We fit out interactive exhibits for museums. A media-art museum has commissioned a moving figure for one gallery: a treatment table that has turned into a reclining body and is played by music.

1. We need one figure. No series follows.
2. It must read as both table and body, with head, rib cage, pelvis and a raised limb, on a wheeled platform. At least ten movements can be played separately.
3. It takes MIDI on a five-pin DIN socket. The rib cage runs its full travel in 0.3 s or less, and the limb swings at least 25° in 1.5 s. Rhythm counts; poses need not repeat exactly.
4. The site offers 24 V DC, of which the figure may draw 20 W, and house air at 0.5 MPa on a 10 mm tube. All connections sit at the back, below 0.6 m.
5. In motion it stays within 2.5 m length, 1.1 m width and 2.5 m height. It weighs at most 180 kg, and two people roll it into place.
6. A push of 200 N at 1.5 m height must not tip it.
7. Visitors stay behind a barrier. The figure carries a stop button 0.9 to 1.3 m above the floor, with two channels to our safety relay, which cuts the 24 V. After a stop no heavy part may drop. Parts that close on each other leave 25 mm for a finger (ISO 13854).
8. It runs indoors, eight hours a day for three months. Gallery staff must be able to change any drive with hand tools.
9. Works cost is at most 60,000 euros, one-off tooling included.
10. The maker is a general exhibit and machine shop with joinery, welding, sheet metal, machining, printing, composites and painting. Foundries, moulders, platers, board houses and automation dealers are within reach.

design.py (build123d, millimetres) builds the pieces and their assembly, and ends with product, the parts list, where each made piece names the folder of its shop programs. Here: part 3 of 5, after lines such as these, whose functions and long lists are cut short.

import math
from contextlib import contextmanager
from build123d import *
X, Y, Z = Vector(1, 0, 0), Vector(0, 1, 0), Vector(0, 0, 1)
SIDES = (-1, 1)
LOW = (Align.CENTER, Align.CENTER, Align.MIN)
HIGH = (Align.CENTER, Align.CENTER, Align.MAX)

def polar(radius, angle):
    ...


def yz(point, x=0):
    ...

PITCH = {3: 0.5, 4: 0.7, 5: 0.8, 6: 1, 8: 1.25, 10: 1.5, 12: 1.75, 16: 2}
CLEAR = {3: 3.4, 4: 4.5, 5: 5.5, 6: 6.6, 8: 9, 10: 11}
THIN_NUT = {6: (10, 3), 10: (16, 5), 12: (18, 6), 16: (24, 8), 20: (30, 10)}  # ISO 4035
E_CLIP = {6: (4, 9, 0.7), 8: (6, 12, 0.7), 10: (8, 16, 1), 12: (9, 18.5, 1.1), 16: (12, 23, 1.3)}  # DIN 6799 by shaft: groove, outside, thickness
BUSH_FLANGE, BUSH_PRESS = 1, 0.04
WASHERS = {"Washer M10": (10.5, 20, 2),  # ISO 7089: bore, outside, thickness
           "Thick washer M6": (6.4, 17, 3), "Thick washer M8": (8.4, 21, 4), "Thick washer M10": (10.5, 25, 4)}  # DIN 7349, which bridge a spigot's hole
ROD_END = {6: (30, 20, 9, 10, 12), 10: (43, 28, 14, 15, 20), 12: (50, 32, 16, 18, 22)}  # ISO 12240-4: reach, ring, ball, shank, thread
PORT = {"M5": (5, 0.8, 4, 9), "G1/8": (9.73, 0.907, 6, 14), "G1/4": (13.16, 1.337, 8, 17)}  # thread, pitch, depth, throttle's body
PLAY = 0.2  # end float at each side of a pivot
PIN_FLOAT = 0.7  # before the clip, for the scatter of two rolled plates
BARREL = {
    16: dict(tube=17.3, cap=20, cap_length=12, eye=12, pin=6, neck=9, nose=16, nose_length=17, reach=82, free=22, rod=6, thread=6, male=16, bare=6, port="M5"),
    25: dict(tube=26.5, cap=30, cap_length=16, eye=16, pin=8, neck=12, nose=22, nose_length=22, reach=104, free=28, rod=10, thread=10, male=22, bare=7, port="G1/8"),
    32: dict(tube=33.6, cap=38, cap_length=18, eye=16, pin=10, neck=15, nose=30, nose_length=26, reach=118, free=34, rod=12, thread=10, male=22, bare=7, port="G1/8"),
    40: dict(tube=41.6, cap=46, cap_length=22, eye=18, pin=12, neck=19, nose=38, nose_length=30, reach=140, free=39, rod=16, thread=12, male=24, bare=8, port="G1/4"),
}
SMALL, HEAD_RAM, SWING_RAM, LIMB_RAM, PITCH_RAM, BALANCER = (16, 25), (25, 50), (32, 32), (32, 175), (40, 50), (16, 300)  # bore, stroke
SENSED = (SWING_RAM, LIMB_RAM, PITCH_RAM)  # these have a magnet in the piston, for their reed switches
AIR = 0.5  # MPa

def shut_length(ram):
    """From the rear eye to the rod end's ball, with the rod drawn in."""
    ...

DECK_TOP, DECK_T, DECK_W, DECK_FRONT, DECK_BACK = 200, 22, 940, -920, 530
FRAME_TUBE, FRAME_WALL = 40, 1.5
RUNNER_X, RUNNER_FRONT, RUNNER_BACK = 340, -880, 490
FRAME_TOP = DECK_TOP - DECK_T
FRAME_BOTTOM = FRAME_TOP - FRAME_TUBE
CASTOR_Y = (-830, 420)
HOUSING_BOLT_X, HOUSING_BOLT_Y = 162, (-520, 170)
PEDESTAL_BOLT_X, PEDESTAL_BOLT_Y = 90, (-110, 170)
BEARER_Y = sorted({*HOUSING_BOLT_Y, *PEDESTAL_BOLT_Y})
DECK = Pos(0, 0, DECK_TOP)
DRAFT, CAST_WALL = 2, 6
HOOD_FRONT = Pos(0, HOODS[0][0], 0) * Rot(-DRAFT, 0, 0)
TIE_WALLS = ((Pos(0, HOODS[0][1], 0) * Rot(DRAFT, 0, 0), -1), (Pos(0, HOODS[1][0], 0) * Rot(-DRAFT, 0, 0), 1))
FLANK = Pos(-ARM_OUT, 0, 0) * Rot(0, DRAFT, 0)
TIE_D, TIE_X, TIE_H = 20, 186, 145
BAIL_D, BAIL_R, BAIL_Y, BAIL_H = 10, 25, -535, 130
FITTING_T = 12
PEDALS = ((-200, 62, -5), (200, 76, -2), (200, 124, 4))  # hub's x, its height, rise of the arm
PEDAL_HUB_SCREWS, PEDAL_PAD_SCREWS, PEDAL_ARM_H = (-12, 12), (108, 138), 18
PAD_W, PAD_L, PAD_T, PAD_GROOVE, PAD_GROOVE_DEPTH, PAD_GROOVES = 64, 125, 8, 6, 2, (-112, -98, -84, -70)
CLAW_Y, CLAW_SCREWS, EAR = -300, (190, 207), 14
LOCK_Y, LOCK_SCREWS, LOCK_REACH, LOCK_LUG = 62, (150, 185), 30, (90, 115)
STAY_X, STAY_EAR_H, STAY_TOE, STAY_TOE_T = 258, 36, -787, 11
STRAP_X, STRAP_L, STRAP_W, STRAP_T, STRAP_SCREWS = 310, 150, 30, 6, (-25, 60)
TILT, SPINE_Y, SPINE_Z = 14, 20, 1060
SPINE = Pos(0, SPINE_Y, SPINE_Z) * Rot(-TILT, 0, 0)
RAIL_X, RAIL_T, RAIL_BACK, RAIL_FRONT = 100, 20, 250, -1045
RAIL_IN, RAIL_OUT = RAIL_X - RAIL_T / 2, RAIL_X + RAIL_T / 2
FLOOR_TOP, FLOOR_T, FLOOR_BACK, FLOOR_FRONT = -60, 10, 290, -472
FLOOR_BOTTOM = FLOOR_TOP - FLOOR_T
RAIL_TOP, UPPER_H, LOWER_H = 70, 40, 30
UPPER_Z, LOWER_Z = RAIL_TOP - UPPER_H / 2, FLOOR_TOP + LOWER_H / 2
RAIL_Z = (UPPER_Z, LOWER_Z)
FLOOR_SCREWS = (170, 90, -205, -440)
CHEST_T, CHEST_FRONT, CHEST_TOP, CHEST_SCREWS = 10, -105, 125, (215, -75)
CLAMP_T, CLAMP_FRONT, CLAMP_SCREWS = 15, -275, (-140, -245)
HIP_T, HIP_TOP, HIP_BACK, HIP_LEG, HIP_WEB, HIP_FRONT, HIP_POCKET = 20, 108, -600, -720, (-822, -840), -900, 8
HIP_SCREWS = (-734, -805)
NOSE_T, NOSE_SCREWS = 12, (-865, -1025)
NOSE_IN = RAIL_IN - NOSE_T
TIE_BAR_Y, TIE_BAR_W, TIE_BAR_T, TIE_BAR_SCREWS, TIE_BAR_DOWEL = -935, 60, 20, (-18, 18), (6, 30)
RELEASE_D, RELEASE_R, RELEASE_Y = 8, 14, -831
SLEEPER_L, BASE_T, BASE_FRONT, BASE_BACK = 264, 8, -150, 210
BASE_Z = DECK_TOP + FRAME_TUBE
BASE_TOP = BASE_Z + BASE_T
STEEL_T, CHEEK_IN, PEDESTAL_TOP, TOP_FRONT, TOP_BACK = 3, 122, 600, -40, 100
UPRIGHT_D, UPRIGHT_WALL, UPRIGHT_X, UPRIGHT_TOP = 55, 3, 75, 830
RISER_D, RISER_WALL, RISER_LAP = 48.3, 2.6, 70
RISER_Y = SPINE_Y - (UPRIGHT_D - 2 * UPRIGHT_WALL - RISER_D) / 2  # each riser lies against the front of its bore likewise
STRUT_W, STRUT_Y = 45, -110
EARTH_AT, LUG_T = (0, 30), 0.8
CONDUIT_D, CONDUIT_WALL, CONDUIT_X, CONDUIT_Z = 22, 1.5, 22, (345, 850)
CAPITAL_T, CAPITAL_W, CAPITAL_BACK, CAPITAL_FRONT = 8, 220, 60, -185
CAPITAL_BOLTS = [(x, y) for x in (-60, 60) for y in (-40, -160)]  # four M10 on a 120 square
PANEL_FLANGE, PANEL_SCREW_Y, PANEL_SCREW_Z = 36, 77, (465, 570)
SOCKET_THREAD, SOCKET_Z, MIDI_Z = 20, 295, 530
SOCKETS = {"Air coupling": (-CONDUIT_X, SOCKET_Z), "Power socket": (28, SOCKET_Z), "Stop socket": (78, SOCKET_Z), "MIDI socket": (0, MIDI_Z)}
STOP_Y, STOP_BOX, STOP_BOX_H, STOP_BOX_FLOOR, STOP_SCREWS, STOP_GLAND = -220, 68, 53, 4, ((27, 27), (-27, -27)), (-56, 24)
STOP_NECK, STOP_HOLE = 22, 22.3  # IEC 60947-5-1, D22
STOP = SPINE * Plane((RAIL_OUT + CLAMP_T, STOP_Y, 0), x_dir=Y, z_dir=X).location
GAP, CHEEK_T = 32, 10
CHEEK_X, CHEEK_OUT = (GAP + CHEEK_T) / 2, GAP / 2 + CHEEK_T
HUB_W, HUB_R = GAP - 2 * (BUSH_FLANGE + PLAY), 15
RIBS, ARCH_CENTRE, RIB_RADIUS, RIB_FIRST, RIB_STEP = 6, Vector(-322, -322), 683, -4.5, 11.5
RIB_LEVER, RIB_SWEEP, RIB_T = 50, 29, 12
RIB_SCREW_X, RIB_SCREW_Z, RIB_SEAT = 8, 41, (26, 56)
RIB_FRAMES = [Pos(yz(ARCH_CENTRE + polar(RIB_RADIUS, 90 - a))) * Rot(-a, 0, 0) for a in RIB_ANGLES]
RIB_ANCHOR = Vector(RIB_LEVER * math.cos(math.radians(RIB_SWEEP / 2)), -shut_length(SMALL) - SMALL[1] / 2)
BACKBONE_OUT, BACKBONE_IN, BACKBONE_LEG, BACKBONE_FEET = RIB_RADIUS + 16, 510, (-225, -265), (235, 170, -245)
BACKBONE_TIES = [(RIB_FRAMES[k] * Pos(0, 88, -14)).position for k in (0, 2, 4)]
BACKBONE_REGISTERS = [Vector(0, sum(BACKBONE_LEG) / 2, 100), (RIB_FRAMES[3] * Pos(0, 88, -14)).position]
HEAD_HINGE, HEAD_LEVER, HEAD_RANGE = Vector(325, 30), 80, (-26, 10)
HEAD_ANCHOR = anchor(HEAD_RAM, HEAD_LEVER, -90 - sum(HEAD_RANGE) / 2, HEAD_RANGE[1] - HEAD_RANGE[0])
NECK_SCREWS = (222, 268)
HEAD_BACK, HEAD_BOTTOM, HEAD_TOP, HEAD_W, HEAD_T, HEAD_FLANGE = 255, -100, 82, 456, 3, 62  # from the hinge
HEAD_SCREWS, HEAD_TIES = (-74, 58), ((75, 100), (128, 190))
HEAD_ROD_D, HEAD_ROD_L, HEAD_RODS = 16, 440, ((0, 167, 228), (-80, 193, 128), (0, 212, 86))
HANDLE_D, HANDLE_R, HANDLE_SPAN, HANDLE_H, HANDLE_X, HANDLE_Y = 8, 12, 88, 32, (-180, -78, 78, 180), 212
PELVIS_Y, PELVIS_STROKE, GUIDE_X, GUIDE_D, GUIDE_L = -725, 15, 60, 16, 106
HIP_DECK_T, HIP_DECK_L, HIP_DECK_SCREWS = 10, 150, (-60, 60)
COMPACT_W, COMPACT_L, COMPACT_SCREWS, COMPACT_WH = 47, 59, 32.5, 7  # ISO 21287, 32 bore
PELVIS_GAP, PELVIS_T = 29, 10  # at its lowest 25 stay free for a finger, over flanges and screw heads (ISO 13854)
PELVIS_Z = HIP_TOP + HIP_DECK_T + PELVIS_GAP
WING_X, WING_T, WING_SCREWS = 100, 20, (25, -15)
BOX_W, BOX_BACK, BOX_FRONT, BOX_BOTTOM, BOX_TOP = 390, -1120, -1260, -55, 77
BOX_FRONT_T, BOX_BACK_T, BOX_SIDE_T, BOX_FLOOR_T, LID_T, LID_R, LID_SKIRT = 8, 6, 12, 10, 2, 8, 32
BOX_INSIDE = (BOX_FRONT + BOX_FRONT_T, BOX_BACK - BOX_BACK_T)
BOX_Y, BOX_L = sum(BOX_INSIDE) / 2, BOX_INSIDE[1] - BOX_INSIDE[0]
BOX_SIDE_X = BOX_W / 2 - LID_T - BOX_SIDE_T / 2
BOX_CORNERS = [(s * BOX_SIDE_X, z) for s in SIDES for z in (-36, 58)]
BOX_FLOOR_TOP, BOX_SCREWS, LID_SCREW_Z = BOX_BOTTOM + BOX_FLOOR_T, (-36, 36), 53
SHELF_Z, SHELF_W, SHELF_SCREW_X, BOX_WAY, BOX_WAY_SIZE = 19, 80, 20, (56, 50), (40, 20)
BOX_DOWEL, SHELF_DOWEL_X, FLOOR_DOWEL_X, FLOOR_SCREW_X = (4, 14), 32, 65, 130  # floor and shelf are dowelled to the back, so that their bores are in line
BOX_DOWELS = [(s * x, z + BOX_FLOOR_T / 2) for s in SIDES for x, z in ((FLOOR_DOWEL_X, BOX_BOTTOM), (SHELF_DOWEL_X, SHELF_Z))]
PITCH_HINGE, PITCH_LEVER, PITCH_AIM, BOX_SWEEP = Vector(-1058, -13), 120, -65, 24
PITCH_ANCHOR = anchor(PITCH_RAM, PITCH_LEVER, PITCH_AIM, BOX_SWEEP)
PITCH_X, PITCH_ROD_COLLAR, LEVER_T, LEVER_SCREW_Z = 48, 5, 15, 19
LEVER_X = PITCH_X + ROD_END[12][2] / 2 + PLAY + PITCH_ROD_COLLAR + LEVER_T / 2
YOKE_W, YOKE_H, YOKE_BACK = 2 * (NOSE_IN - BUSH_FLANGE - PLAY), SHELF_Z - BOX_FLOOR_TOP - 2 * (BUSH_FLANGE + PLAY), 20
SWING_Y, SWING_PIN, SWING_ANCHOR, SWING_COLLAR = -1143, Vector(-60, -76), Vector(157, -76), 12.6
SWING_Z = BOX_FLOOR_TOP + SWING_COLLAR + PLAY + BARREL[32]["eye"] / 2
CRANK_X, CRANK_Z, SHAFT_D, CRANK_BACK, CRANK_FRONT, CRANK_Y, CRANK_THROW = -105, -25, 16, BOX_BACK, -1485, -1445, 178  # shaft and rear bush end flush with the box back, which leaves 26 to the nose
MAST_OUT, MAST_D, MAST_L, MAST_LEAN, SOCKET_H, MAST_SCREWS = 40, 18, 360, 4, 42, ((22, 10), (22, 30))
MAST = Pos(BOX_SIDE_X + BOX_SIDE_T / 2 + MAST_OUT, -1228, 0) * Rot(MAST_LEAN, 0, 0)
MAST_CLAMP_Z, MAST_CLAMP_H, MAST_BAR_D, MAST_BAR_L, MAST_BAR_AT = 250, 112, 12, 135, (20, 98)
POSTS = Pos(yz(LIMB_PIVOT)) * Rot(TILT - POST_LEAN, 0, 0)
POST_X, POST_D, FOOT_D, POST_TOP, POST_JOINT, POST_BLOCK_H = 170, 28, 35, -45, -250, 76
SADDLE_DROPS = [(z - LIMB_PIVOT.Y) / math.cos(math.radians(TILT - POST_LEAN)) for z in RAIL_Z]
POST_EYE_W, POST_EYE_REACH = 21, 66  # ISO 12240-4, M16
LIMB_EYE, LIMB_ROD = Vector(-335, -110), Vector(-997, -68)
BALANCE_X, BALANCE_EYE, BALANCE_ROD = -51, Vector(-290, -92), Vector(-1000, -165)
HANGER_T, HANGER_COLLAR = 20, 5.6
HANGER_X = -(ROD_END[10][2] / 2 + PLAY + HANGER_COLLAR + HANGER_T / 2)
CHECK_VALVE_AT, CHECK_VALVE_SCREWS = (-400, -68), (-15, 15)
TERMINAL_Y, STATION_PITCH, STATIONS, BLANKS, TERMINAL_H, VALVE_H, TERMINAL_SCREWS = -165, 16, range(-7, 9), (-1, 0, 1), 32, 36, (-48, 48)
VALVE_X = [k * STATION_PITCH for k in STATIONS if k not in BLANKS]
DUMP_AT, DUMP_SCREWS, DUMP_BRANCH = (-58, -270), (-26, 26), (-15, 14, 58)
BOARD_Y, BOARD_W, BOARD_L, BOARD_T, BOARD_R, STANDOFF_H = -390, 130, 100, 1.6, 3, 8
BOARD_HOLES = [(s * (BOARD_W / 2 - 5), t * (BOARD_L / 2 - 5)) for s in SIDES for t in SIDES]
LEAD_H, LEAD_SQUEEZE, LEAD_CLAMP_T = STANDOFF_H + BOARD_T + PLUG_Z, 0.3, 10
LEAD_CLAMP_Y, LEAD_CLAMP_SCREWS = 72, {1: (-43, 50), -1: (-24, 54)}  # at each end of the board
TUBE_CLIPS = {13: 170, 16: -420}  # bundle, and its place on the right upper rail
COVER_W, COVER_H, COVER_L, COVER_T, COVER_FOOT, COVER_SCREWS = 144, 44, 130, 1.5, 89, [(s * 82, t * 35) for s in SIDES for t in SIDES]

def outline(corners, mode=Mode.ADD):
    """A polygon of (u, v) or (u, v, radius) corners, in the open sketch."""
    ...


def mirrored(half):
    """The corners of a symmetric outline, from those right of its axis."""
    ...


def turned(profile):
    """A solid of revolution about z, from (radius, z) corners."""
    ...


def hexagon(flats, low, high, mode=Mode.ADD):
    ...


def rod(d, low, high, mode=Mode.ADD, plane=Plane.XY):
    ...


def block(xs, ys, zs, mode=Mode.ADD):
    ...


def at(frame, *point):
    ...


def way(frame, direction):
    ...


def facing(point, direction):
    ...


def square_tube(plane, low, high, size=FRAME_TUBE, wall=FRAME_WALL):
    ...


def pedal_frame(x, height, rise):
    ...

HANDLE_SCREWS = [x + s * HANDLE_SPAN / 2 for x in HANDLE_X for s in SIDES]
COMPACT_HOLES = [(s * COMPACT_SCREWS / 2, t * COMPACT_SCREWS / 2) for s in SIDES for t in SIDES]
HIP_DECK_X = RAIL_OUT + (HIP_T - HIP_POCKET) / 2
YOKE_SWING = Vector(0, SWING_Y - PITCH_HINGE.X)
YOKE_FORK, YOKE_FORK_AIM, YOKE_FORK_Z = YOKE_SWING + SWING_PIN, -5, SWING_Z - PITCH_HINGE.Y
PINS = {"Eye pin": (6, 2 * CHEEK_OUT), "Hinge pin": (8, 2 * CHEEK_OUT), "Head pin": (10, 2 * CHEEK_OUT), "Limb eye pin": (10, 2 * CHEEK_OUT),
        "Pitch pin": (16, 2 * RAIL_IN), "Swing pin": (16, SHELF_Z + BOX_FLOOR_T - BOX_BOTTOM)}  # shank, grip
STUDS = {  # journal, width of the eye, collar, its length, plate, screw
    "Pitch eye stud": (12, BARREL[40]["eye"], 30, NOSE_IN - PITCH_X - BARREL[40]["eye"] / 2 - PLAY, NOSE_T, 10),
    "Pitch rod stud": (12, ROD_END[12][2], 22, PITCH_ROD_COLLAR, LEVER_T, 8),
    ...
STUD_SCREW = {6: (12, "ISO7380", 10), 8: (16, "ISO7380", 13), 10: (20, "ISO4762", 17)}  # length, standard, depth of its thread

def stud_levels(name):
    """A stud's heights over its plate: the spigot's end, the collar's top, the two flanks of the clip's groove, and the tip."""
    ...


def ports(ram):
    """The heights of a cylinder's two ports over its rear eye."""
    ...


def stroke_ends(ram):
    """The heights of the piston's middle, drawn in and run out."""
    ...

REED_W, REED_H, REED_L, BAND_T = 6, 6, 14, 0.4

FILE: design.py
def make_band(bore):
    """A steel band round a barrel and its reed switch."""
    r = BARREL[bore]["tube"] / 2
    ear = Vector(REED_W / 2, r + REED_H)
    leave = math.degrees(math.atan2(ear.Y, ear.X) - math.acos(r / ear.length))
    with BuildSketch() as inside:
        Circle(r)
        outline(mirrored([tuple(polar(r, leave))[:2], tuple(ear)[:2]]))
    with BuildPart() as band:
        with BuildSketch():
            offset(inside.sketch, BAND_T)
            add(inside.sketch, mode=Mode.SUBTRACT)
        extrude(amount=3, both=True)
    return band.part


def make_compact_barrel():
    """Its mounting face lies at z = 0."""
    with BuildPart() as barrel:
        with BuildSketch():
            RectangleRounded(COMPACT_W, COMPACT_W, 5)
        extrude(amount=-COMPACT_L)
        rod(30, -45 - PLAY, -20 + PLAY, Mode.SUBTRACT)
        rod(12.1, -30, 0, Mode.SUBTRACT)
        with Locations([(x, y, 0) for x, y in COMPACT_HOLES]):
            Cylinder(3, 16, align=HIGH, mode=Mode.SUBTRACT)
        for z in COMPACT_PORTS:
            rod(PORT["G1/8"][0], COMPACT_W / 2 - 6.5, COMPACT_W / 2, Mode.SUBTRACT, Plane((0, 0, z), z_dir=Y))
    return barrel.part


COMPACT_PORTS = (-50, -10)


def make_compact_rod():
    with BuildPart() as piston:
        rod(29.9, -45, -35)
        rod(12, -35, COMPACT_WH)
        rod(8, COMPACT_WH - 16, COMPACT_WH, Mode.SUBTRACT)
    return piston.part


def make_post_eye():
    with BuildPart() as eye:
        rod(42, -7.5, 7.5, plane=Plane.YZ)
        rod(22, -POST_EYE_W / 2, POST_EYE_W / 2, plane=Plane.YZ)
        turned([(0, -POST_EYE_REACH), (8, -POST_EYE_REACH), (8, -26), (7, -22), (7, -18), (0, -18)])
        rod(SHAFT_D + 0.05, -POST_EYE_W, POST_EYE_W, Mode.SUBTRACT, Plane.YZ)
    return eye.part


def make_check_valve():
    """Its back lies at z = 0."""
    with BuildPart() as valve:
        block((-12.5, 12.5), (-25, 25), (0, 60))
        with Locations([(0, y, 0) for y in CHECK_VALVE_SCREWS]):
            Cylinder(CLEAR[5] / 2, 60, align=LOW, mode=Mode.SUBTRACT)
        for z in (15, 42):
            for s in SIDES:
                rod(12, 12.5, 18, plane=Plane((0, 0, z), z_dir=s * X))
    return valve.part


def make_terminal():
    left, right = (STATIONS[0] - 2) * STATION_PITCH, (STATIONS[-1] + 2) * STATION_PITCH
    with BuildPart() as terminal:
        block((left, right), (-41, 41), (0, TERMINAL_H))
        block((left, right), (-54, 54), (0, 6))
        with Locations([(k * STATION_PITCH, 0, TERMINAL_H) for k in BLANKS]):
            Box(STATION_PITCH - 1, 80, 4, align=LOW)
        with Locations([(s * RAIL_X, y, 0) for s in SIDES for y in TERMINAL_SCREWS]):
            Cylinder(CLEAR[5] / 2, 6, align=LOW, mode=Mode.SUBTRACT)
        rod(18, 41, 50, plane=Plane((-58, 0, 18), z_dir=-Y))  # air inlet
        block((40, 82), (-52, -41), (12, 26))  # 44-pin socket
        for x in (left + 11, right - 11):  # silencers on the two exhausts
            rod(15, TERMINAL_H, TERMINAL_H + 28, plane=Plane((x, 0, 0)))
    return terminal.part


VALVE_PORTS, VALVE_TOP = (11, -11), VALVE_H + 10


def make_valve():
    with BuildPart() as valve:
        Box(STATION_PITCH - 1, 80, VALVE_H, align=LOW)
        chamfer(valve.edges().group_by(Axis.Z)[-1], 1.5)
        for s in SIDES:  # a solenoid at each end, with its manual override
            block((-STATION_PITCH, STATION_PITCH), (s * 22, s * 23), (VALVE_H - 2, VALVE_H), Mode.SUBTRACT)
            rod(4, VALVE_H - 1, VALVE_H, Mode.SUBTRACT, Plane((0, s * 31, 0)))
        with Locations([(0, y, VALVE_H) for y in VALVE_PORTS]):
            Cylinder(5, VALVE_TOP - VALVE_H, align=LOW)
    return valve.part


def make_dump_valve():
    with BuildPart() as valve:
        block((-20, 20), (-33, 33), (0, 6))
        block((-20, 20), (-19, 19), (0, 48))
        rod(30, 48, 80)
        rod(15, 20, 36, plane=Plane((0, -11, 34), z_dir=X))  # silencer on the vent
        rod(8, -10, 0, plane=Plane(DUMP_BRANCH))  # branch of the inlet, for the balancer
        for s in SIDES:
            rod(18, 19, 21, plane=Plane((0, 0, 34), z_dir=s * Y))
        with Locations([(0, y, 0) for y in DUMP_SCREWS]):
            Cylinder(CLEAR[5] / 2, 6, align=LOW, mode=Mode.SUBTRACT)
    return valve.part


def make_tube_plug():
    with BuildPart() as plug:
        with BuildSketch():
            RectangleRounded(FRAME_TUBE, FRAME_TUBE, 2 * FRAME_WALL)
        extrude(amount=3)
        chamfer(plug.edges().group_by(Axis.Z)[-1], 1)
        square_tube(Plane.XY, -12, 0, FRAME_TUBE - 2 * FRAME_WALL, FRAME_WALL)
    return plug.part


def make_grommet():
    bore, out = CONDUIT_D / 2 - CONDUIT_WALL, CONDUIT_D / 2 + 1
    with BuildPart() as grommet:
        turned([(bore - 1, -8), (bore - 0.5, -8), (bore + 0.2, -6), (bore + 0.2, 0), (out, 0), (out, 2), (bore, 2), (bore - 1, 1)])
    return grommet.part


def make_oval_grommet():
    (length, width), squeeze = BOX_WAY_SIZE, 0.4
    with BuildPart() as grommet:
        for grow, depth in ((squeeze, -BOX_BACK_T), (6, 2)):
            with BuildSketch():
                SlotOverall(length + grow, width + grow)
                SlotOverall(length - 3, width - 3, mode=Mode.SUBTRACT)
            extrude(amount=depth)
    return grommet.part


def clip_centre(bundle):
    return Vector(-bundle / 2 - 8, 0, bundle / 2 + 2)


def make_tube_clip(bundle):
    """Its screw stands at the origin, and the tubes run along y."""
    loop = Plane(clip_centre(bundle), z_dir=Y)
    with BuildPart() as clip:
        block((loop.origin.X, 6), (-6, 6), (0, 2))
        rod(bundle + 3.8, -6, 6, plane=loop)
        rod(bundle, -6, 6, Mode.SUBTRACT, loop)
        rod(CLEAR[5], 0, 3, Mode.SUBTRACT)
    return clip.part


def make_earth_lug():
    with BuildPart() as lug:
        rod(10, 0, LUG_T)
        block((0, 10), (-2, 2), (0, LUG_T))
        rod(4.4, 7, 16, plane=Plane.YZ.shift_origin((0, 0, 2.4)))
        rod(5.3, 0, LUG_T, Mode.SUBTRACT)
    return lug.part


def make_stud(m, length):
    with BuildPart() as stud:
        rod(m, -length / 2, length / 2)
        chamfer(stud.edges().filter_by(GeomType.CIRCLE), PITCH[m] / 2)
    return stud.part


def make_standoff():
    with BuildPart() as standoff:
        hexagon(5.5, 0, STANDOFF_H)
        rod(3, -6, 0)
        rod(3, 1.5, STANDOFF_H, Mode.SUBTRACT)
    return standoff.part


def make_socket(bore):
    """A panel socket: its flange bears on z = 0 from behind, its mouth points to z."""
    with BuildPart() as socket:
        turned([(0, -20), (8, -20), (8, -4), (13, -4), (13, 0), (SOCKET_THREAD / 2, 0), (SOCKET_THREAD / 2, 16), (bore / 2, 16), (bore / 2, 4), (0, 4)])
    return socket.part


def make_stop_box():
    """Its back lies at z = 0, and its gland points to -y."""
    gland = Plane((0, 0, STOP_GLAND[1]), z_dir=Y)
    with BuildPart() as box:
        with BuildSketch():
            RectangleRounded(STOP_BOX, STOP_BOX, 6)
        extrude(amount=STOP_BOX_H)
        fillet(box.edges().group_by(Axis.Z)[-1], 1.5)
        rod(24, -STOP_BOX / 2 - 6, 0, plane=gland)
        rod(19, STOP_GLAND[0], 0, plane=gland)
        rod(STOP_HOLE, STOP_BOX_H - 15, STOP_BOX_H, Mode.SUBTRACT)
        for x, y in STOP_SCREWS:
            rod(8, STOP_BOX_FLOOR, STOP_BOX_H, Mode.SUBTRACT, Plane((x, y, 0)))
            rod(CLEAR[4], 0, STOP_BOX_FLOOR, Mode.SUBTRACT, Plane((x, y, 0)))
    return box.part


def make_stop_button():
    with BuildPart() as button:
        turned([(0, -14), (STOP_NECK / 2, -14), (STOP_NECK / 2, 0), (15, 0), (15, 10), (9, 10), (9, 18), (20, 18), (20, 30, 7), (0, 32)])
    return button.part


CASTOR_WHEEL, CASTOR_TRAIL = 100, 35


def make_castor_fork():
    """Its top lies at z = 0."""
    axle = Plane.YZ.shift_origin((0, CASTOR_TRAIL, CASTOR_WHEEL / 2 - FRAME_BOTTOM))
    with BuildPart() as castor:
        rod(66, -26, 0)
        for s in SIDES:
            with BuildSketch(Plane.YZ.offset(s * 20)):
                outline([(-22, -24), (24, -24), (CASTOR_TRAIL + 16, axle.origin.Z - 12, 10), (CASTOR_TRAIL - 16, axle.origin.Z - 12, 10)])
            extrude(amount=2, both=True)
        rod(10, -25, 25, plane=axle)
        rod(10, -22, 0, Mode.SUBTRACT)
    return castor.part


def make_castor_wheel():
    with BuildPart() as wheel:
        turned([(5.05, -17.5), (14, -17.5), (14, -9), (36, -9), (38, -15), (CASTOR_WHEEL / 2, -15, 7), (CASTOR_WHEEL / 2, 15, 7), (38, 15), (36, 9), (14, 9), (14, 17.5), (5.05, 17.5)])
    return wheel.part


def make_levelling_foot():
    with BuildPart() as foot:
        turned([(0, 0), (20, 0), (20, 5), (9, 14), (6, 14), (6, 130), (0, 130)])
        hexagon(17, 14, 24)
    return foot.part

def make_knob():
    """A ball knob with an M8 stud."""
    with BuildPart() as knob:
        with Locations((0, 0, 13)):
            Sphere(15)
        split(bisect_by=Plane.XY)
        rod(8, -15, 0)
    return knob.part


def make_clamp_lever():
    """Its M8 stud's tip lies at the origin."""
    with BuildPart() as lever:
        rod(8, 0, 20)
        rod(18, 20, 42)
        with BuildSketch(Plane.XZ):
            outline([(0, 28), (62, 46, 3), (60, 54, 3), (0, 40)])
        extrude(amount=5, both=True)
    return lever.part


# ======================================================================================================================
# Putting it together: each copy's place, its body, and its step in the order of assembly

places, bodies, joins, joints, loops, drives, stops, screw_sizes, outlets = {}, {"frame": []}, [], [], [], [], [], {}, {}
order = []
open_groups = [order]


def copy(piece, place, body):
    places.setdefault(piece, []).append(place)
    name = f"{piece}-{len(places[piece])}"
    bodies.setdefault(body, []).append(name)
    return name


def step(names, origin=None, travel=0, **how):
    open_groups[-1].append({"put": list(names), **({"from": origin.normalized(), "travel": travel} if origin else {}), **how})
    return names


def put(piece, place, body="frame", origin=None, travel=60, **how):
    return step([copy(piece, place, body)], origin, travel, **how)[0]


def put_all(piece, spots, body="frame", origin=None, travel=60):
    return step([copy(piece, place, body) for place in spots], origin, travel)


@contextmanager
def group(name, origin=None, travel=0, **how):
    """What is put within is built on the bench, and then goes in as one."""
    open_groups.append([])
    yield
    steps = open_groups.pop()
    open_groups[-1].append({"group": name, "steps": steps})
    step(["@" + name], origin, travel, **how)


def screws(m, length, frame, points, out, body="frame", standard="ISO4762", travel=0):
    """Screws whose heads bear at the points and look toward out."""
    piece = f"{dict(ISO4762='Screw', ISO7380='Button screw', ISO10642='Sunk screw', ISO4026='Set screw')[standard]} M{m}x{length}"
    screw_sizes[piece] = (standard, m, length)
    return put_all(piece, [frame * facing(p, out) for p in points], body, way(frame, out), travel or length + 2)


def washered(m, length, frame, points, out, body="frame", standard="ISO4762", kind="Thick washer"):
    """Screws on washers that lie at the points."""
    put_all(f"{kind} M{m}", [frame * facing(p, out) for p in points], body, way(frame, out), 10)
    screws(m, length, frame, [Vector(p) + out * WASHERS[f"{kind} M{m}"][2] for p in points], out, body, standard)


def weld(piece, *others):
    joins.extend([piece, other, "weld"] for other in others)
    return piece


def crush_sleeves(tube, points):
    """Welded at both ends and dressed flush."""
    for sleeve in put_all("Crush sleeve", [Pos(p) for p in points], origin=Z):
        weld(sleeve, tube)


def plug_ends(piece, tube, ends, along):
    for s, end in zip(SIDES, ends):
        joins.append([put(piece, facing(end, s * along), origin=s * along, travel=20), tube, "press"])


def bushes(shaft, frame, half, axis, host, body):
    for s in SIDES:
        joins.append([put(f"Bush {shaft}", frame * facing(s * half * axis, s * axis), body, way(frame, s * axis), 20), host, "press"])


def dowel(d, length, frame, centre, axis, hosts, body, travel=0):
    name = put(f"Dowel {d}x{length}", frame * facing(centre - axis * length / 2, axis), body, way(frame, axis), travel or length + 10)
    joins.extend([name, host, "press"] for host in hosts)


def clip(d, frame, centre, along, body, origin):
    seat = Plane(centre + along * 0.025, x_dir=-origin, z_dir=along)
    put(f"E-clip {E_CLIP[d][0]}", frame * seat.location, body, way(frame, origin), 2 * d)


def pin(name, frame, head, out, body, clip_from):
    """A headed pin and its clip."""
    d, grip = PINS[name]
    put(name, frame * facing(head, out), body, way(frame, out), grip + 10)
    clip(d, frame, head - out * (grip + PIN_FLOAT), -out, body, clip_from)


def stud(name, frame, seat, out, body):
    """It stands on a plate, and is screwed on from behind."""
    *_, plate, m = STUDS[name]
    length, standard, _ = STUD_SCREW[m]
    put(name, frame * facing(seat, out), body, way(frame, out), plate + 5)
    washered(m, length, frame, [seat - out * plate], -out, body, standard)


def stud_clip(name, frame, seat, out, body, clip_from):
    clip(STUDS[name][0], frame, seat + out * stud_levels(name)[2], out, body, clip_from)


def cheek(piece, frame, side, body, spacer, eyes):
    """One of two cheeks, with the spacers for the cylinders' eyes pressed in from its inner face."""
    plate, inward = put(piece, frame * Pos(side * CHEEK_X, 0, 0), body), -side * X
    spots = [frame * facing(eye - inward * GAP / 2, inward) for eye in eyes]
    joins.extend([name, plate, "press"] for name in put_all(spacer, spots, body, way(frame, inward), 15))
    return plate


@contextmanager
def registered(frame, points, body, plates):
    """The left cheek gets the register pins, and the right one, built within, is pressed onto them."""
    pins = put_all("Register pin", [frame * facing(p, X) for p in points], body, way(frame, X), 15)
    with group(f"right of {plates[0]}", way(frame, X), 15):
        yield
    joins.extend([name, plate, "press"] for name in pins for plate in plates)


def cheek_ties(frame, points, body, origin):
    for p in points:
        put("Cheek spacer", frame * facing(yz(p, -GAP / 2), X), body, origin(p), 80)
    screws(6, 60, frame, [yz(p, -CHEEK_OUT) for p in points], -X, body)
    put_all("Nut M6", [frame * facing(yz(p, CHEEK_OUT), X) for p in points], body, way(frame, X), 12)


def hinge(name, on, frame, span=None, **more):
    joints.append({"name": name, "type": "hinge", "on": on, "moves": name, "at": frame.position, "axis": way(frame, X), **({"range": list(span)} if span else {}), **more})


def strut(name, frame, eye, ball, on, moves, span):
    """The joints of a telescoping strut in the yz plane of a hinge's frame: it gives the barrel's place, its length, and its least lever arm."""
    def swung(angle):
        return polar(ball.length, math.degrees(math.atan2(ball.Y, ball.X)) + angle)

    line, ends = ball - eye, [swung(a) - eye for a in span]
    place = frame * Pos(yz(eye)) * Rot(math.degrees(math.atan2(line.Y, line.X)) - 90, 0, 0)
    hinge(name + " barrel", on, place)
    joints.append({"name": name + " rod", "type": "slide", "on": name + " barrel", "moves": name + " rod", "at": at(place, 0, 0, line.length), "axis": way(place, Z),
                   "range": sorted(end.length - line.length for end in ends)})
    loops.append({"between": [name + " rod", moves], "at": at(frame, yz(ball)), "axis": way(frame, X)})
    return place, line.length, min(abs(eye.cross(end.normalized()).Z) for end in ends)


def throttles(name, port, spots, body):
    for place in spots:
        put(f"Throttle {port}", place, body, way(place, Z), 12)
    outlets[name] = [(body, at(place, 14, 0, PORT[port][3] / 2 + 3), way(place, X)) for place in spots]


def ram_name(ram):
    return f"{ram[0]}x{ram[1]}"


def cylinder(name, ram, frame, eye, ball, on, moves, span, speed, ports_at=0, outlet=1):
    """An air cylinder with its locknut, rod end and throttles, as the drive of a hinge. Without a speed it only pushes, and its rod side breathes."""
    size, barrel, piston = BARREL[ram[0]], name + " barrel", name + " rod"
    place, length, arm = strut(name, frame, eye, ball, on, moves, span)
    shell, out, m = place * Rot(0, 0, ports_at), way(place, Z), size["thread"]
    pair = step([copy(f"Barrel {ram_name(ram)}", shell, barrel), copy(f"Rod {ram_name(ram)}", place * Pos(0, 0, length - shut_length(ram)), piston)])
    put(f"Locknut M{m}", place * Pos(0, 0, length - ROD_END[m][0] - THIN_NUT[m][1]), piston, out, 30)
    put(f"Rod end M{m}", place * Pos(0, 0, length), piston, out, 25)
    along = X * outlet * (-1 if ports_at else 1)
    mouths = [shell * Plane((0, size["cap"] / 2, z), x_dir=along, z_dir=Y).location for z in ports(ram)]
    throttles(name, size["port"], mouths if speed else mouths[:1], barrel)
    if not speed:
        put("Breather", mouths[1], barrel, way(mouths[1], Z), 12)
        return
    for z in stroke_ends(ram) if ram in SENSED else ():
        spot = shell * Pos(0, 0, z)
        switch = put("Reed switch", spot * Pos(0, size["tube"] / 2, 0), barrel, way(spot, Y), 30)
        band = put(f"Band {ram[0]}", spot, barrel, in_place="wound")
        joins.extend([band, held, "clamp"] for held in (pair[0], switch))
        outlets.setdefault(name + " reeds", []).append((barrel, at(spot, 0, size["tube"] / 2 + REED_H, 5), way(spot, Y)))
    # Rated is the push at the working pressure on the least lever arm, peak that at 0.6 MPa. The push lifts; the pull is 85% of it
    # The brake of limb and box pitch is a check valve that shuts the air in
    torque = AIR * math.pi / 4 * ram[0] ** 2 * arm / 1000
    drives.append({"joint": name, "by": pair, "rated": round(torque, 1), "peak": round(1.2 * torque, 1), "speed": speed, **({"brake": True} if name in ("limb", "box pitch") else {})})


def fit_base():
    middle = FRAME_BOTTOM + FRAME_TUBE / 2
    first = put("Runner", Pos(-RUNNER_X, 0, middle))
    bearers = put_all("Bearer", [Pos(0, y, middle) for y in BEARER_Y], origin=Z)
    weld(first, *bearers)  # MIG fillets
    second = weld(put("Runner", Pos(RUNNER_X, 0, middle), origin=X), *bearers)
    for y, bearer in zip(BEARER_Y, bearers):
        crush_sleeves(bearer, [(s * x, y, FRAME_BOTTOM) for s in SIDES for x, ys in ((HOUSING_BOLT_X, HOUSING_BOLT_Y), (PEDESTAL_BOLT_X, PEDESTAL_BOLT_Y)) if y in ys])
    for s, runner in zip(SIDES, (first, second)):
        crush_sleeves(runner, [(s * RUNNER_X, y, FRAME_BOTTOM) for y in CASTOR_Y])
    for s, runner in zip(SIDES, (first, second)):
        plug_ends("Tube plug", runner, [(s * RUNNER_X, y, middle) for y in (RUNNER_FRONT, RUNNER_BACK)], Y)
    corners = [(s * RUNNER_X, y) for s in SIDES for y in CASTOR_Y]
    for x, y in corners:
        step([copy("Castor fork", Pos(x, y, FRAME_BOTTOM), "frame"), copy("Castor wheel", Pos(x, y + CASTOR_TRAIL, CASTOR_WHEEL / 2) * Rot(0, 90, 0), "frame")], X * x, 120)
    washered(10, 60, Pos(0, 0, FRAME_TOP), corners, Z, kind="Washer")  # steel on steel, through the crush sleeves
    put("Deck", DECK, origin=Z)

    for side, piece in zip(SIDES, ("Left housing", "Right housing")):
        with group(piece.lower(), Z if side < 0 else X, 260):
            put(piece, DECK)
            put("Tie rod", DECK * Pos(side * TIE_X, 0, at(HOOD_FRONT, 0, 0, TIE_H).Z), origin=Z, travel=130)
            for wall, inward in TIE_WALLS:
                screws(6, 20, DECK * wall, [(side * TIE_X, inward * CAST_WALL, TIE_H)], inward * Y)
            for pedal in (p for p in PEDALS if p[0] * side > 0):
                frame = DECK * pedal_frame(*pedal)
                put("Pedal arm", frame, origin=way(HOOD_FRONT, -Y), travel=30)
                screws(6, 22, frame, [(x, -side * FITTING_T / 2, 0) for x in PEDAL_HUB_SCREWS], -side * Y)
                put("Pedal pad", frame * Pos(sum(PEDAL_PAD_SCREWS) / 2, side * FITTING_T / 2, PEDAL_ARM_H / 2) * Rot(0, 0, 0 if side > 0 else 180), origin=way(HOOD_FRONT, -Y), travel=40)
                screws(5, 16, frame, [(x, 0, PEDAL_ARM_H / 2 + PAD_T) for x in PEDAL_PAD_SCREWS], Z, standard="ISO7380")
            for fitting, y, heights in (("Claw", CLAW_Y, CLAW_SCREWS), ("Floor lock", LOCK_Y, LOCK_SCREWS)) if side < 0 else ():
                put(fitting, DECK * FLANK * Pos(0, y, 0), origin=-X, travel=30)
                screws(5, 25, DECK * FLANK, [(-EAR, y, h) for h in heights], -X)
            if side < 0:
                put("Levelling foot", DECK * FLANK * Pos(-LOCK_REACH, LOCK_Y, 2), origin=way(FLANK, -Z), travel=50)
        bolts = [(side * HOUSING_BOLT_X, y, FRAME_BOTTOM) for y in HOUSING_BOLT_Y]
        washered(10, 80, Pos(), bolts, -Z, kind="Washer")
        if side < 0:
            put("Bail", DECK * Pos(0, BAIL_Y, BAIL_H), "bail", X, 60)
    hinge("bail", "frame", DECK * Pos(0, BAIL_Y, BAIL_H), slack=True)
    put("Strap", DECK * Pos(STRAP_X, STAY_TOE), origin=Z, travel=20)
    put_all("Wood screw", [DECK * Pos(STRAP_X + x, STAY_TOE, STRAP_T) for x in STRAP_SCREWS], origin=Z, travel=25)
    put("Stay", DECK * Pos(STAY_X, 0, 0), origin=-Y, travel=160)
    screws(5, 25, DECK * HOOD_FRONT, [(STAY_X, -EAR, STAY_EAR_H)], -Y)
    screws(4, 16, DECK, [(STAY_X, STAY_TOE, STRAP_T + STAY_TOE_T)], Z)


def fit_column():
    bolts = [(s * PEDESTAL_BOLT_X, y) for s in SIDES for y in PEDESTAL_BOLT_Y]
    for k, y in enumerate(PEDESTAL_BOLT_Y, 1):
        with group(f"sleeper {k}", Z, 260):
            sleeper = put("Sleeper", DECK * Pos(0, y, FRAME_TUBE / 2))
            crush_sleeves(sleeper, [(s * PEDESTAL_BOLT_X, y, DECK_TOP) for s in SIDES])
            plug_ends("Tube plug", sleeper, [at(DECK, s * SLEEPER_L / 2, y, FRAME_TUBE / 2) for s in SIDES], X)
    with group("column", Z, 260):  # MIG fillets throughout
        base = put("Base plate", Pos(0, 0, BASE_Z))
        with group("uprights", Z, 20):  # each tube passes the loose top singly, and nothing is welded until the uprights stand in the base plate
            top = put("Pedestal top", Pos(0, 0, PEDESTAL_TOP))
            conduits = [weld(put("Conduit", Pos(s * CONDUIT_X, SPINE_Y, CONDUIT_Z[0]), origin=Z, travel=270), top) for s in SIDES]
            uprights = [weld(put("Upright", Pos(s * UPRIGHT_X, SPINE_Y, BASE_Z), origin=-Z, travel=250), top) for s in SIDES]
        weld(base, *uprights)
        risers = [weld(put("Riser", Pos(s * UPRIGHT_X, RISER_Y, UPRIGHT_TOP - RISER_LAP), origin=Z, travel=80), upright) for s, upright in zip(SIDES, uprights)]
        for s in SIDES:
            weld(put("Pedestal cheek", Pos(s * (CHEEK_IN + STEEL_T / 2), 0, BASE_TOP), origin=s * X), base, top)
        front = weld(put("Front upright", Pos(0, STRUT_Y, BASE_TOP), origin=-Y), base)
        capital = weld(put("Capital", SPINE * Pos(0, 0, FLOOR_BOTTOM), origin=Z), front, *risers)
        for s in SIDES:
            weld(put("Knee", Pos(s * (STRUT_W + STEEL_T) / 2, 0, 0), origin=s * X, travel=120), front, capital)
        for s, conduit in zip(SIDES, conduits):
            plug_ends("Grommet", conduit, [(s * CONDUIT_X, SPINE_Y, z) for z in CONDUIT_Z], Z)
    screws(10, 130, Pos(0, 0, BASE_TOP), bolts, Z)
    put_all("Washer M10", [facing((x, y, FRAME_BOTTOM), -Z) for x, y in bolts], origin=-Z, travel=20)
    put_all("Nut M10", [facing((x, y, FRAME_BOTTOM - 2), -Z) for x, y in bolts], origin=-Z, travel=20)
    put("Earth lug", Pos(*EARTH_AT, BASE_TOP), origin=Z, travel=20)
    screws(5, 8, Pos(0, 0, BASE_TOP + LUG_T), [EARTH_AT], Z)
    with group("panel", Y, 160):
        put("Panel", Pos())
        for piece, (x, z) in SOCKETS.items():
            put(piece, facing((x, TOP_BACK - STEEL_T, z), Y), origin=-Y, travel=20)
            put("Panel nut", facing((x, TOP_BACK, z), Y), origin=Y, travel=20)
    for s in SIDES:
        screws(3, 6, Pos(), [(s * (CHEEK_IN + STEEL_T), PANEL_SCREW_Y, z) for z in PANEL_SCREW_Z], s * X, standard="ISO7380")


def fit_spine():
    up = way(SPINE, Z)
    head = SPINE * Pos(yz(HEAD_HINGE))
    with group("backbone", up, 60):
        put("Spine floor", SPINE * Pos(0, 0, FLOOR_TOP))
        with group("backbone plates", up, 60):
            eyes = [at(f, yz(RIB_ANCHOR)) for f in RIB_FRAMES]
            plates = [cheek("Backbone", SPINE, -1, "frame", "Small eye spacer", eyes)]
            with registered(SPINE, BACKBONE_REGISTERS, "frame", plates):
                plates.append(cheek("Backbone", SPINE, 1, "frame", "Small eye spacer", eyes))
        screws(6, 22, SPINE, [(s * CHEEK_X, y, FLOOR_BOTTOM) for s in SIDES for y in BACKBONE_FEET], -Z)
        with group("neck", way(SPINE, Y), 130):
            with group("head cylinder"):
                cylinder("head", HEAD_RAM, head, HEAD_ANCHOR, Vector(0, -HEAD_LEVER), "head", "frame", [-a for a in HEAD_RANGE], 60, 0, 1)
            neck = put("Neck", head, origin=way(SPINE, -Y))
            dowel(10, 28, head, Vector(0, 0, -HEAD_LEVER), X, [neck], "frame")
            bushes(10, head, HUB_W / 2, X, neck, "frame")
        screws(8, 30, SPINE, [(0, y, FLOOR_BOTTOM) for y in NECK_SCREWS], -Z)
    screws(10, 35, SPINE, [(x, y, FLOOR_TOP) for x, y in CAPITAL_BOLTS], Z)
    put_all("Nut M10", [SPINE * facing((x, y, FLOOR_BOTTOM - CAPITAL_T), -Z) for x, y in CAPITAL_BOLTS], origin=-up, travel=20)

    floor = SPINE * Pos(0, BOARD_Y, FLOOR_TOP)
    put_all("Standoff", [floor * Pos(x, y) for x, y in BOARD_HOLES], origin=up, travel=10)
    put("Board", floor * Pos(0, 0, STANDOFF_H), origin=up, travel=20)
    screws(3, 6, floor, [(x, y, STANDOFF_H + BOARD_T) for x, y in BOARD_HOLES], Z)
    put("Board cover", floor, origin=up, travel=50)
    screws(4, 10, floor, [(x, y, COVER_T) for x, y in COVER_SCREWS], Z)
    for end, piece in zip(SIDES, ("Reed lead clamp", "Supply lead clamp")):
        seat = floor * Pos(0, end * LEAD_CLAMP_Y, 0)
        for place in (seat, seat * Pos(0, 0, 2 * LEAD_H) * Rot(180, 0, 0)):
            put(piece, place, origin=up, travel=50)
        screws(4, 35, seat, [(x, 0, 2 * LEAD_H) for x in LEAD_CLAMP_SCREWS[end]], Z)
    put("Dump valve", SPINE * Pos(*DUMP_AT, FLOOR_TOP), origin=-X, travel=80)
    screws(5, 16, SPINE, [(DUMP_AT[0], DUMP_AT[1] + y, FLOOR_TOP + 6) for y in DUMP_SCREWS], Z, travel=200)

    for k, frame in enumerate((SPINE * f for f in RIB_FRAMES), 1):
        name, span = f"rib {k}", (-RIB_SWEEP / 2, RIB_SWEEP / 2)
        hinge(name, "frame", frame, span)
        with group(name, way(frame, Z), 200):
            cylinder(name, SMALL, frame, RIB_ANCHOR, Vector(RIB_LEVER, 0), "frame", name, span, 120, 180, -1)
            knuckle = put("Rib knuckle", frame, name, way(frame, -Y), 30)
            dowel(6, 28, frame, Y * RIB_LEVER, X, [knuckle], name)
            bushes(8, frame, HUB_W / 2, X, knuckle, name)
            put("Rib", frame * Pos(0, -HUB_R, 0), name, way(frame, -Y), 20)
            screws(5, 22, frame, [(s * RIB_SCREW_X, -HUB_R - RIB_T, RIB_SCREW_Z) for s in SIDES], -Y, name)
        pin("Hinge pin", frame, -X * CHEEK_OUT, -X, "frame", Y)
        pin("Eye pin", frame, yz(RIB_ANCHOR, -CHEEK_OUT), -X, "frame", Z)
    cheek_ties(SPINE, [(p.Y, p.Z) for p in BACKBONE_TIES], "frame", lambda p: way(SPINE, yz(Vector(*p) - ARCH_CENTRE)))

    for s, side in zip(SIDES, ("Left", "Right")):
        out = s * X
        with group(f"side frame {s + 2}", out, 60):
            put("Chest plate", SPINE * Pos(s * (RAIL_OUT + CHEST_T / 2), 0, 0))
            for piece, z in zip(("Upper rail", "Lower rail"), RAIL_Z):
                put(piece, SPINE * Pos(s * RAIL_X, 0, z), origin=-out)
            put("Rail block", SPINE * Pos(s * (RAIL_OUT + CLAMP_T / 2), 0, 0), origin=out)
            put(f"{side} hip plate", SPINE * Pos(s * RAIL_OUT, 0, 0), origin=out)
            put("Slide rod", SPINE * Pos(s * RAIL_X, 0, 0), origin=-out)
            screws(6, 30, SPINE, [(s * RAIL_IN, y, z) for y in CHEST_SCREWS + CLAMP_SCREWS + HIP_SCREWS for z in RAIL_Z] + [(s * RAIL_IN, y, 0) for y in (CLAMP_SCREWS[1], HIP_SCREWS[0])], -out)
            if s < 0:
                put("Release lever", SPINE * Pos(-RAIL_OUT - HIP_T / 2, 0, 0) * Rot(0, 0, 90), origin=-up, travel=40)
                screws(5, 6, SPINE, [(-RAIL_OUT - HIP_T, RELEASE_Y, LOWER_Z - 8)], out, standard="ISO4026")
            for bundle, y in TUBE_CLIPS.items() if s > 0 else ():
                put(f"Tube clip {bundle}", SPINE * Pos(RAIL_X, y, RAIL_TOP), origin=-out, travel=40)
                screws(5, 12, SPINE, [(RAIL_X, y, RAIL_TOP + 2)], Z)
            post = SPINE * POSTS * Pos(s * POST_X, 0, 0)
            put_all("Saddle", [post * Pos(0, 0, z) * Rot(0, 0, 0 if s > 0 else 180) for z in SADDLE_DROPS], origin=out)
            put(f"{side} post foot", post * Rot(0, 0, 0 if s > 0 else 180), origin=out)
            screws(8, 80, post, [(s * (RAIL_IN - POST_X), 0, z) for z in SADDLE_DROPS], -out)
        screws(8, 30, SPINE, [(s * RAIL_X, y, FLOOR_BOTTOM) for y in FLOOR_SCREWS], -Z)

    deck = SPINE * Pos(0, TERMINAL_Y, RAIL_TOP)
    step([copy("Terminal", deck, "frame")] + [copy("Valve", deck * Pos(x, 0, TERMINAL_H), "frame") for x in VALVE_X], X, 300)
    for s in SIDES:
        screws(5, 16, deck, [(s * RAIL_X, y, 6) for y in TERMINAL_SCREWS], Z, travel=90)
    step([copy("Stop box", STOP, "frame"), copy("Stop button", STOP * Pos(0, 0, STOP_BOX_H), "frame")], X, 30)
    screws(4, 12, STOP, [(x, y, STOP_BOX_FLOOR) for x, y in STOP_SCREWS], Z, travel=70)

    tie = SPINE * Pos(0, TIE_BAR_Y, RAIL_TOP)
    with group("nose", way(SPINE, -Y), 330):  # the dowels set both plates to the tie, and the rails' clearance holes take up the rest
        bar, (d, length) = put("Nose tie", tie), TIE_BAR_DOWEL
        for s in SIDES:
            x = s * (RAIL_IN - NOSE_T / 2)
            dowel(d, length, tie, Vector(x, 0, TIE_BAR_T - length / 2), Z, [bar], "frame")
            put("Nose plate", SPINE * Pos(x, 0, 0), origin=-up, travel=20)
            screws(6, 30, tie, [(x, y, TIE_BAR_T) for y in TIE_BAR_SCREWS], Z)
        stud("Pitch eye stud", SPINE, yz(PITCH_HINGE + PITCH_ANCHOR, NOSE_IN), -X, "frame")
    for s in SIDES:
        screws(6, 30, SPINE, [(s * RAIL_OUT, y, z) for y in NOSE_SCREWS for z in RAIL_Z], s * X, standard="ISO7380")


def fit_head():
    frame = SPINE * Pos(yz(HEAD_HINGE))
    hinge("head", "frame", frame, HEAD_RANGE)
    for s in SIDES:
        with group(f"head cheek {s + 2}", s * X, 30):
            cheek("Head cheek", frame, s, "head", "Head eye spacer", [yz(HEAD_ANCHOR)])
    pin("Head pin", frame, -X * CHEEK_OUT, -X, "head", Y)
    pin("Hinge pin", frame, yz(HEAD_ANCHOR, -CHEEK_OUT), -X, "head", Z)
    cheek_ties(frame, HEAD_TIES, "head", lambda p: way(frame, Vector(0, -1, 1)))
    with group("head plate", way(frame, Y), 80):
        put("Head plate", frame, "head")
        put_all("Handle", [frame * Pos(x, HANDLE_Y, HEAD_BOTTOM) for x in HANDLE_X], "head", way(frame, -Y), 40)
        screws(4, 12, frame, [(x, HANDLE_Y, HEAD_BOTTOM - HEAD_T) for x in HANDLE_SCREWS], -Z, "head")
    screws(6, 16, frame, [(s * CHEEK_X, HEAD_BACK + HEAD_T, z) for s in SIDES for z in HEAD_SCREWS], Y, "head")
    for x, y, z in HEAD_RODS:
        put("Rod collar", frame * Plane((-GAP / 2, y, z), x_dir=Y, z_dir=X).location, "head", way(frame, Vector(0, 1, 0.3)), 80)
        put("Head rod", frame * facing((x - HEAD_ROD_L / 2, y, z), X), "head", -X, 260)
        screws(6, 8, frame, [(0, y + HEAD_ROD_D / 2 + 8, z)], Y, "head", "ISO4026")
    for s in SIDES:
        put("Knob", frame * facing(Vector(HEAD_RODS[-1]) + s * X * HEAD_ROD_L / 2, s * X), "head", s * X, 20)

def fit_box():
    up, back = way(SPINE, Z), way(SPINE, Y)
    pitch, span = SPINE * Pos(yz(PITCH_HINGE)), (-BOX_SWEEP / 2, BOX_SWEEP / 2)
    swing = SPINE * Plane((0, SWING_Y, SWING_Z), x_dir=Z, z_dir=Y).location
    ball = polar(PITCH_LEVER, PITCH_AIM)
    lever_seat = yz(ball, LEVER_X - LEVER_T / 2)
    hinge("box pitch", "frame", pitch, span)
    hinge("box swing", "box pitch", swing, span)
    box, middle = "box swing", SPINE * Pos(0, BOX_Y, 0)
    with group("box", -back, 120):
        with group("swing cylinder"):
            cylinder(box, SWING_RAM, swing, SWING_ANCHOR, SWING_PIN, box, "box pitch", span, 30, 0, 1)
        yoke = put("Yoke", pitch, "box pitch", -X, 60)
        dowel(10, 50, pitch, YOKE_FORK + Z * (25 - YOKE_H / 2 + 1), Z, [yoke], "box pitch", 70)
        bushes(16, pitch, YOKE_W / 2, X, yoke, "box pitch")
        bushes(16, pitch * Pos(YOKE_SWING), YOKE_H / 2, Z, yoke, "box pitch")
        put("Pitch lever", pitch * Pos(LEVER_X, 0, 0), "box pitch", back)
        screws(8, 35, pitch, [(LEVER_X, YOKE_BACK + 20, t * LEVER_SCREW_Z) for t in SIDES], Y, "box pitch")
        stud("Pitch rod stud", pitch, lever_seat, -X, "box pitch")
        swing_seat, floor_z, shelf_z = Vector(SWING_ANCHOR.X, SWING_Y + SWING_ANCHOR.Y, BOX_FLOOR_TOP), BOX_BOTTOM + BOX_FLOOR_T / 2, SHELF_Z + BOX_FLOOR_T / 2
        with group("box floor", -up, 60):
            put("Box floor", middle * Pos(0, 0, BOX_BOTTOM), box)
            stud("Swing stud", SPINE, swing_seat, Z, box)
        stud_clip("Swing stud", SPINE, swing_seat, Z, box, X)
        box_plate("Box back", BOX_BACK, BOX_INSIDE[1], -Y, up, 140, "Short bush 16")
        for x, z in BOX_DOWELS:
            dowel(*BOX_DOWEL, SPINE, Vector(x, BOX_BACK - BOX_DOWEL[1] / 2, z), Y, ["Box back-1"], box, 16)
        screws(4, 16, SPINE, [(s * FLOOR_SCREW_X, BOX_BACK, floor_z) for s in SIDES], Y, box)
        joins.append([put("Oval grommet", SPINE * Plane((BOX_WAY[0], BOX_BACK, BOX_WAY[1]), x_dir=X, z_dir=Y).location, box, back, 20), "Box back-1", "press"])
        put("Box shelf", middle * Pos(0, 0, SHELF_Z), box, -back, 140)
        screws(5, 16, SPINE, [(s * SHELF_SCREW_X, BOX_BACK, shelf_z) for s in SIDES], Y, box, "ISO7380")
        pin("Swing pin", SPINE, Vector(0, SWING_Y, SHELF_Z + BOX_FLOOR_T), Z, box, -Y)
        for s in SIDES:
            put("Box side", middle * Pos(s * BOX_SIDE_X, 0, 0), box, s * X, 20)
            screws(4, 20, middle, [(s * (BOX_SIDE_X + BOX_SIDE_T / 2), y, floor_z) for y in BOX_SCREWS], s * X, box, "ISO7380")
        screws(5, 16, SPINE, [(x, BOX_BACK, z) for x, z in BOX_CORNERS], Y, box)
        box_plate("Box front", BOX_INSIDE[0], BOX_INSIDE[0], Y, -back, 20)
        screws(5, 16, SPINE, [(x, BOX_FRONT, z) for x, z in BOX_CORNERS + [(0, shelf_z)]], -Y, box, "ISO10642")

        crank = SPINE * Pos(CRANK_X, 0, CRANK_Z)
        collars = [crank * Plane(Y * y + inward * (BUSH_FLANGE + PLAY), x_dir=Z, z_dir=inward).location for y, inward in zip(BOX_INSIDE, (Y, -Y))]
        hinge("crank", box, crank * Pos(0, BOX_FRONT, 0) * Rot(0, 0, 90), holds_by="hand")  # it hangs free and drives nothing
        put_all("Shaft collar", collars, "crank", up, 130)
        with group("crank", -back, 160):
            shaft = put("Crank shaft", crank * Plane((0, CRANK_FRONT, 0), x_dir=X, z_dir=Y).location, "crank")
            arm = put("Crank arm", crank * Pos(0, CRANK_Y, 0), "crank", -back)
            dowel(6, 32, crank, Y * CRANK_Y, X, [arm, shaft], "crank")
            put("Crank handle", crank * facing((0, CRANK_Y - FITTING_T / 2, -CRANK_THROW), -Y), "crank", -back, 20)
            screws(8, 25, crank, [(0, CRANK_Y + FITTING_T / 2, -CRANK_THROW)], Y, "crank")
            put("Knob", crank * facing((0, CRANK_FRONT, 0), -Y), "crank", -back, 20)
        for collar in collars:
            screws(6, 6, collar, [(SHAFT_D / 2 + 6, 0, 6)], X, "crank", "ISO4026")
        put("Box lid", middle, box, up, 40)
        for s in SIDES:
            screws(4, 10, middle, [(s * BOX_W / 2, y, LID_SCREW_Z) for y in BOX_SCREWS], s * X, box, "ISO7380")

        mast = SPINE * MAST
        clamp, front = mast * Pos(0, 0, MAST_CLAMP_Z), way(mast, -Y)
        put("Mast socket", mast, box, X, 20)
        screws(6, 65, mast, [yz(p, 15) for p in MAST_SCREWS], X, box)
        put("Mast", mast, box, way(mast, Z), 90)
        put("Clamp lever", mast * Plane((0, -MAST_D / 2, SOCKET_H / 2), x_dir=Z, z_dir=-Y).location, box, front, 30)
        put("Mast clamp", clamp, box, way(mast, Z), 130)
        put("Clamp lever", clamp * Plane((0, -MAST_D / 2, 24), x_dir=Z, z_dir=-Y).location, box, front, 30)
        put("Mast bar", clamp * facing((MAST_BAR_AT[0], 75, MAST_BAR_AT[1]), -Y), box, front, 100)
        screws(6, 8, clamp, [(MAST_BAR_AT[0] + MAST_BAR_D / 2 + 8, 0, MAST_BAR_AT[1])], X, box, "ISO4026")
    pin("Pitch pin", pitch, X * RAIL_IN, X, "frame", Z)

    with group("pitch cylinder", path=[-X * 25, -up * 200]):
        cylinder("box pitch", PITCH_RAM, pitch * Pos(PITCH_X, 0, 0), PITCH_ANCHOR, ball, "frame", "box pitch", span, 30, 0, -1)
    stud_clip("Pitch eye stud", pitch, yz(PITCH_ANCHOR, NOSE_IN), -X, "frame", -Z)
    stud_clip("Pitch rod stud", pitch, lever_seat, -X, "box pitch", -Z)
    tie = SPINE * Pos(0, TIE_BAR_Y, RAIL_TOP)
    with group("hanger", -up, 160):
        put("Hanger", SPINE * Pos(HANGER_X, 0, 0))
        stud("Limb rod stud", SPINE, yz(LIMB_ROD, HANGER_X + HANGER_T / 2), X, "frame")
        stud("Balance rod stud", SPINE, yz(BALANCE_ROD, HANGER_X - HANGER_T / 2), -X, "frame")
    screws(8, 35, tie, [(HANGER_X, y, TIE_BAR_T) for y in TIE_BAR_SCREWS], Z)
    check_valve("box pitch", tie * Pos(PITCH_X, 0, TIE_BAR_T), "frame")


def box_plate(piece, y, inner_face, inward, origin, travel, bush="Bush 16"):
    """An end of the box with the crank's bush."""
    with group(piece.lower(), origin, travel):
        plate = put(piece, SPINE * Pos(0, y, 0), "box swing")
        joins.append([put(bush, SPINE * facing((CRANK_X, inner_face, CRANK_Z), inward), "box swing", way(SPINE, inward), 20), plate, "press"])


def check_valve(name, frame, body):
    put("Check valve", frame, body, way(frame, Z), 30)
    screws(5, 70, frame, [(0, y, 60) for y in CHECK_VALVE_SCREWS], Z, body)
    outlets[name + " valve"] = [(body, at(frame, s * 18, 0, z), way(frame, s * X)) for s in SIDES for z in (15, 42)]


def fit_pelvis():
    up, frame = way(SPINE, Z), SPINE * Pos(0, PELVIS_Y, HIP_TOP)
    table, guides = SPINE * Pos(0, PELVIS_Y, PELVIS_Z), [s * GUIDE_X for s in SIDES]
    joints.append({"name": "pelvis", "type": "slide", "on": "frame", "moves": "pelvis", "at": table.position, "axis": up, "range": [0, PELVIS_STROKE]})
    with group("hip deck", up, 90):
        with group("pelvis cylinder"):
            pair = step([copy("Compact barrel", frame, "frame"), copy("Compact rod", frame, "pelvis")])
            throttles("pelvis", "G1/8", [frame * Plane((0, COMPACT_W / 2, z), x_dir=X, z_dir=Y).location for z in COMPACT_PORTS], "frame")
        deck = put("Hip deck", frame, origin=up, travel=30)
        screws(6, 25, frame, [(x, y, HIP_DECK_T) for x, y in COMPACT_HOLES], Z, standard="ISO7380")
        joins.extend([sleeve, deck, "press"] for sleeve in put_all("Guide sleeve", [frame * Pos(x, 0, HIP_DECK_T) for x in guides], origin=up))
    screws(6, 25, frame, [(s * HIP_DECK_X, y, HIP_DECK_T) for s in SIDES for y in HIP_DECK_SCREWS], Z, standard="ISO7380")
    with group("pelvis", up, 120):
        plate = put("Pelvis", table, "pelvis")
        put_all("Guide column", [table * Pos(x, 0, 0) for x in guides], "pelvis", -up, 20)
        washered(8, 20, table, [(x, 0, PELVIS_T) for x in guides], Z, "pelvis")
        joins.append([put("Rod extension", table, "pelvis", -up, 20), plate, "press"])
        put_all("Pelvis wing", [table * Pos(s * WING_X, 0, PELVIS_T) for s in SIDES], "pelvis", up, 20)
        screws(5, 20, table, [(s * WING_X, y, 0) for s in SIDES for y in WING_SCREWS], -Z, "pelvis", "ISO7380")
    washered(8, 60, table, [(0, 0, PELVIS_T)], Z, "pelvis")
    push = round(AIR * math.pi / 4 * 32**2)
    drives.append({"joint": "pelvis", "by": pair, "rated": push, "peak": round(1.2 * push), "speed": 100})
    stops.extend({"joint": "pelvis", "at": end, "between": pair[::-1]} for end in (0, PELVIS_STROKE))  # the cylinder's own buffered caps
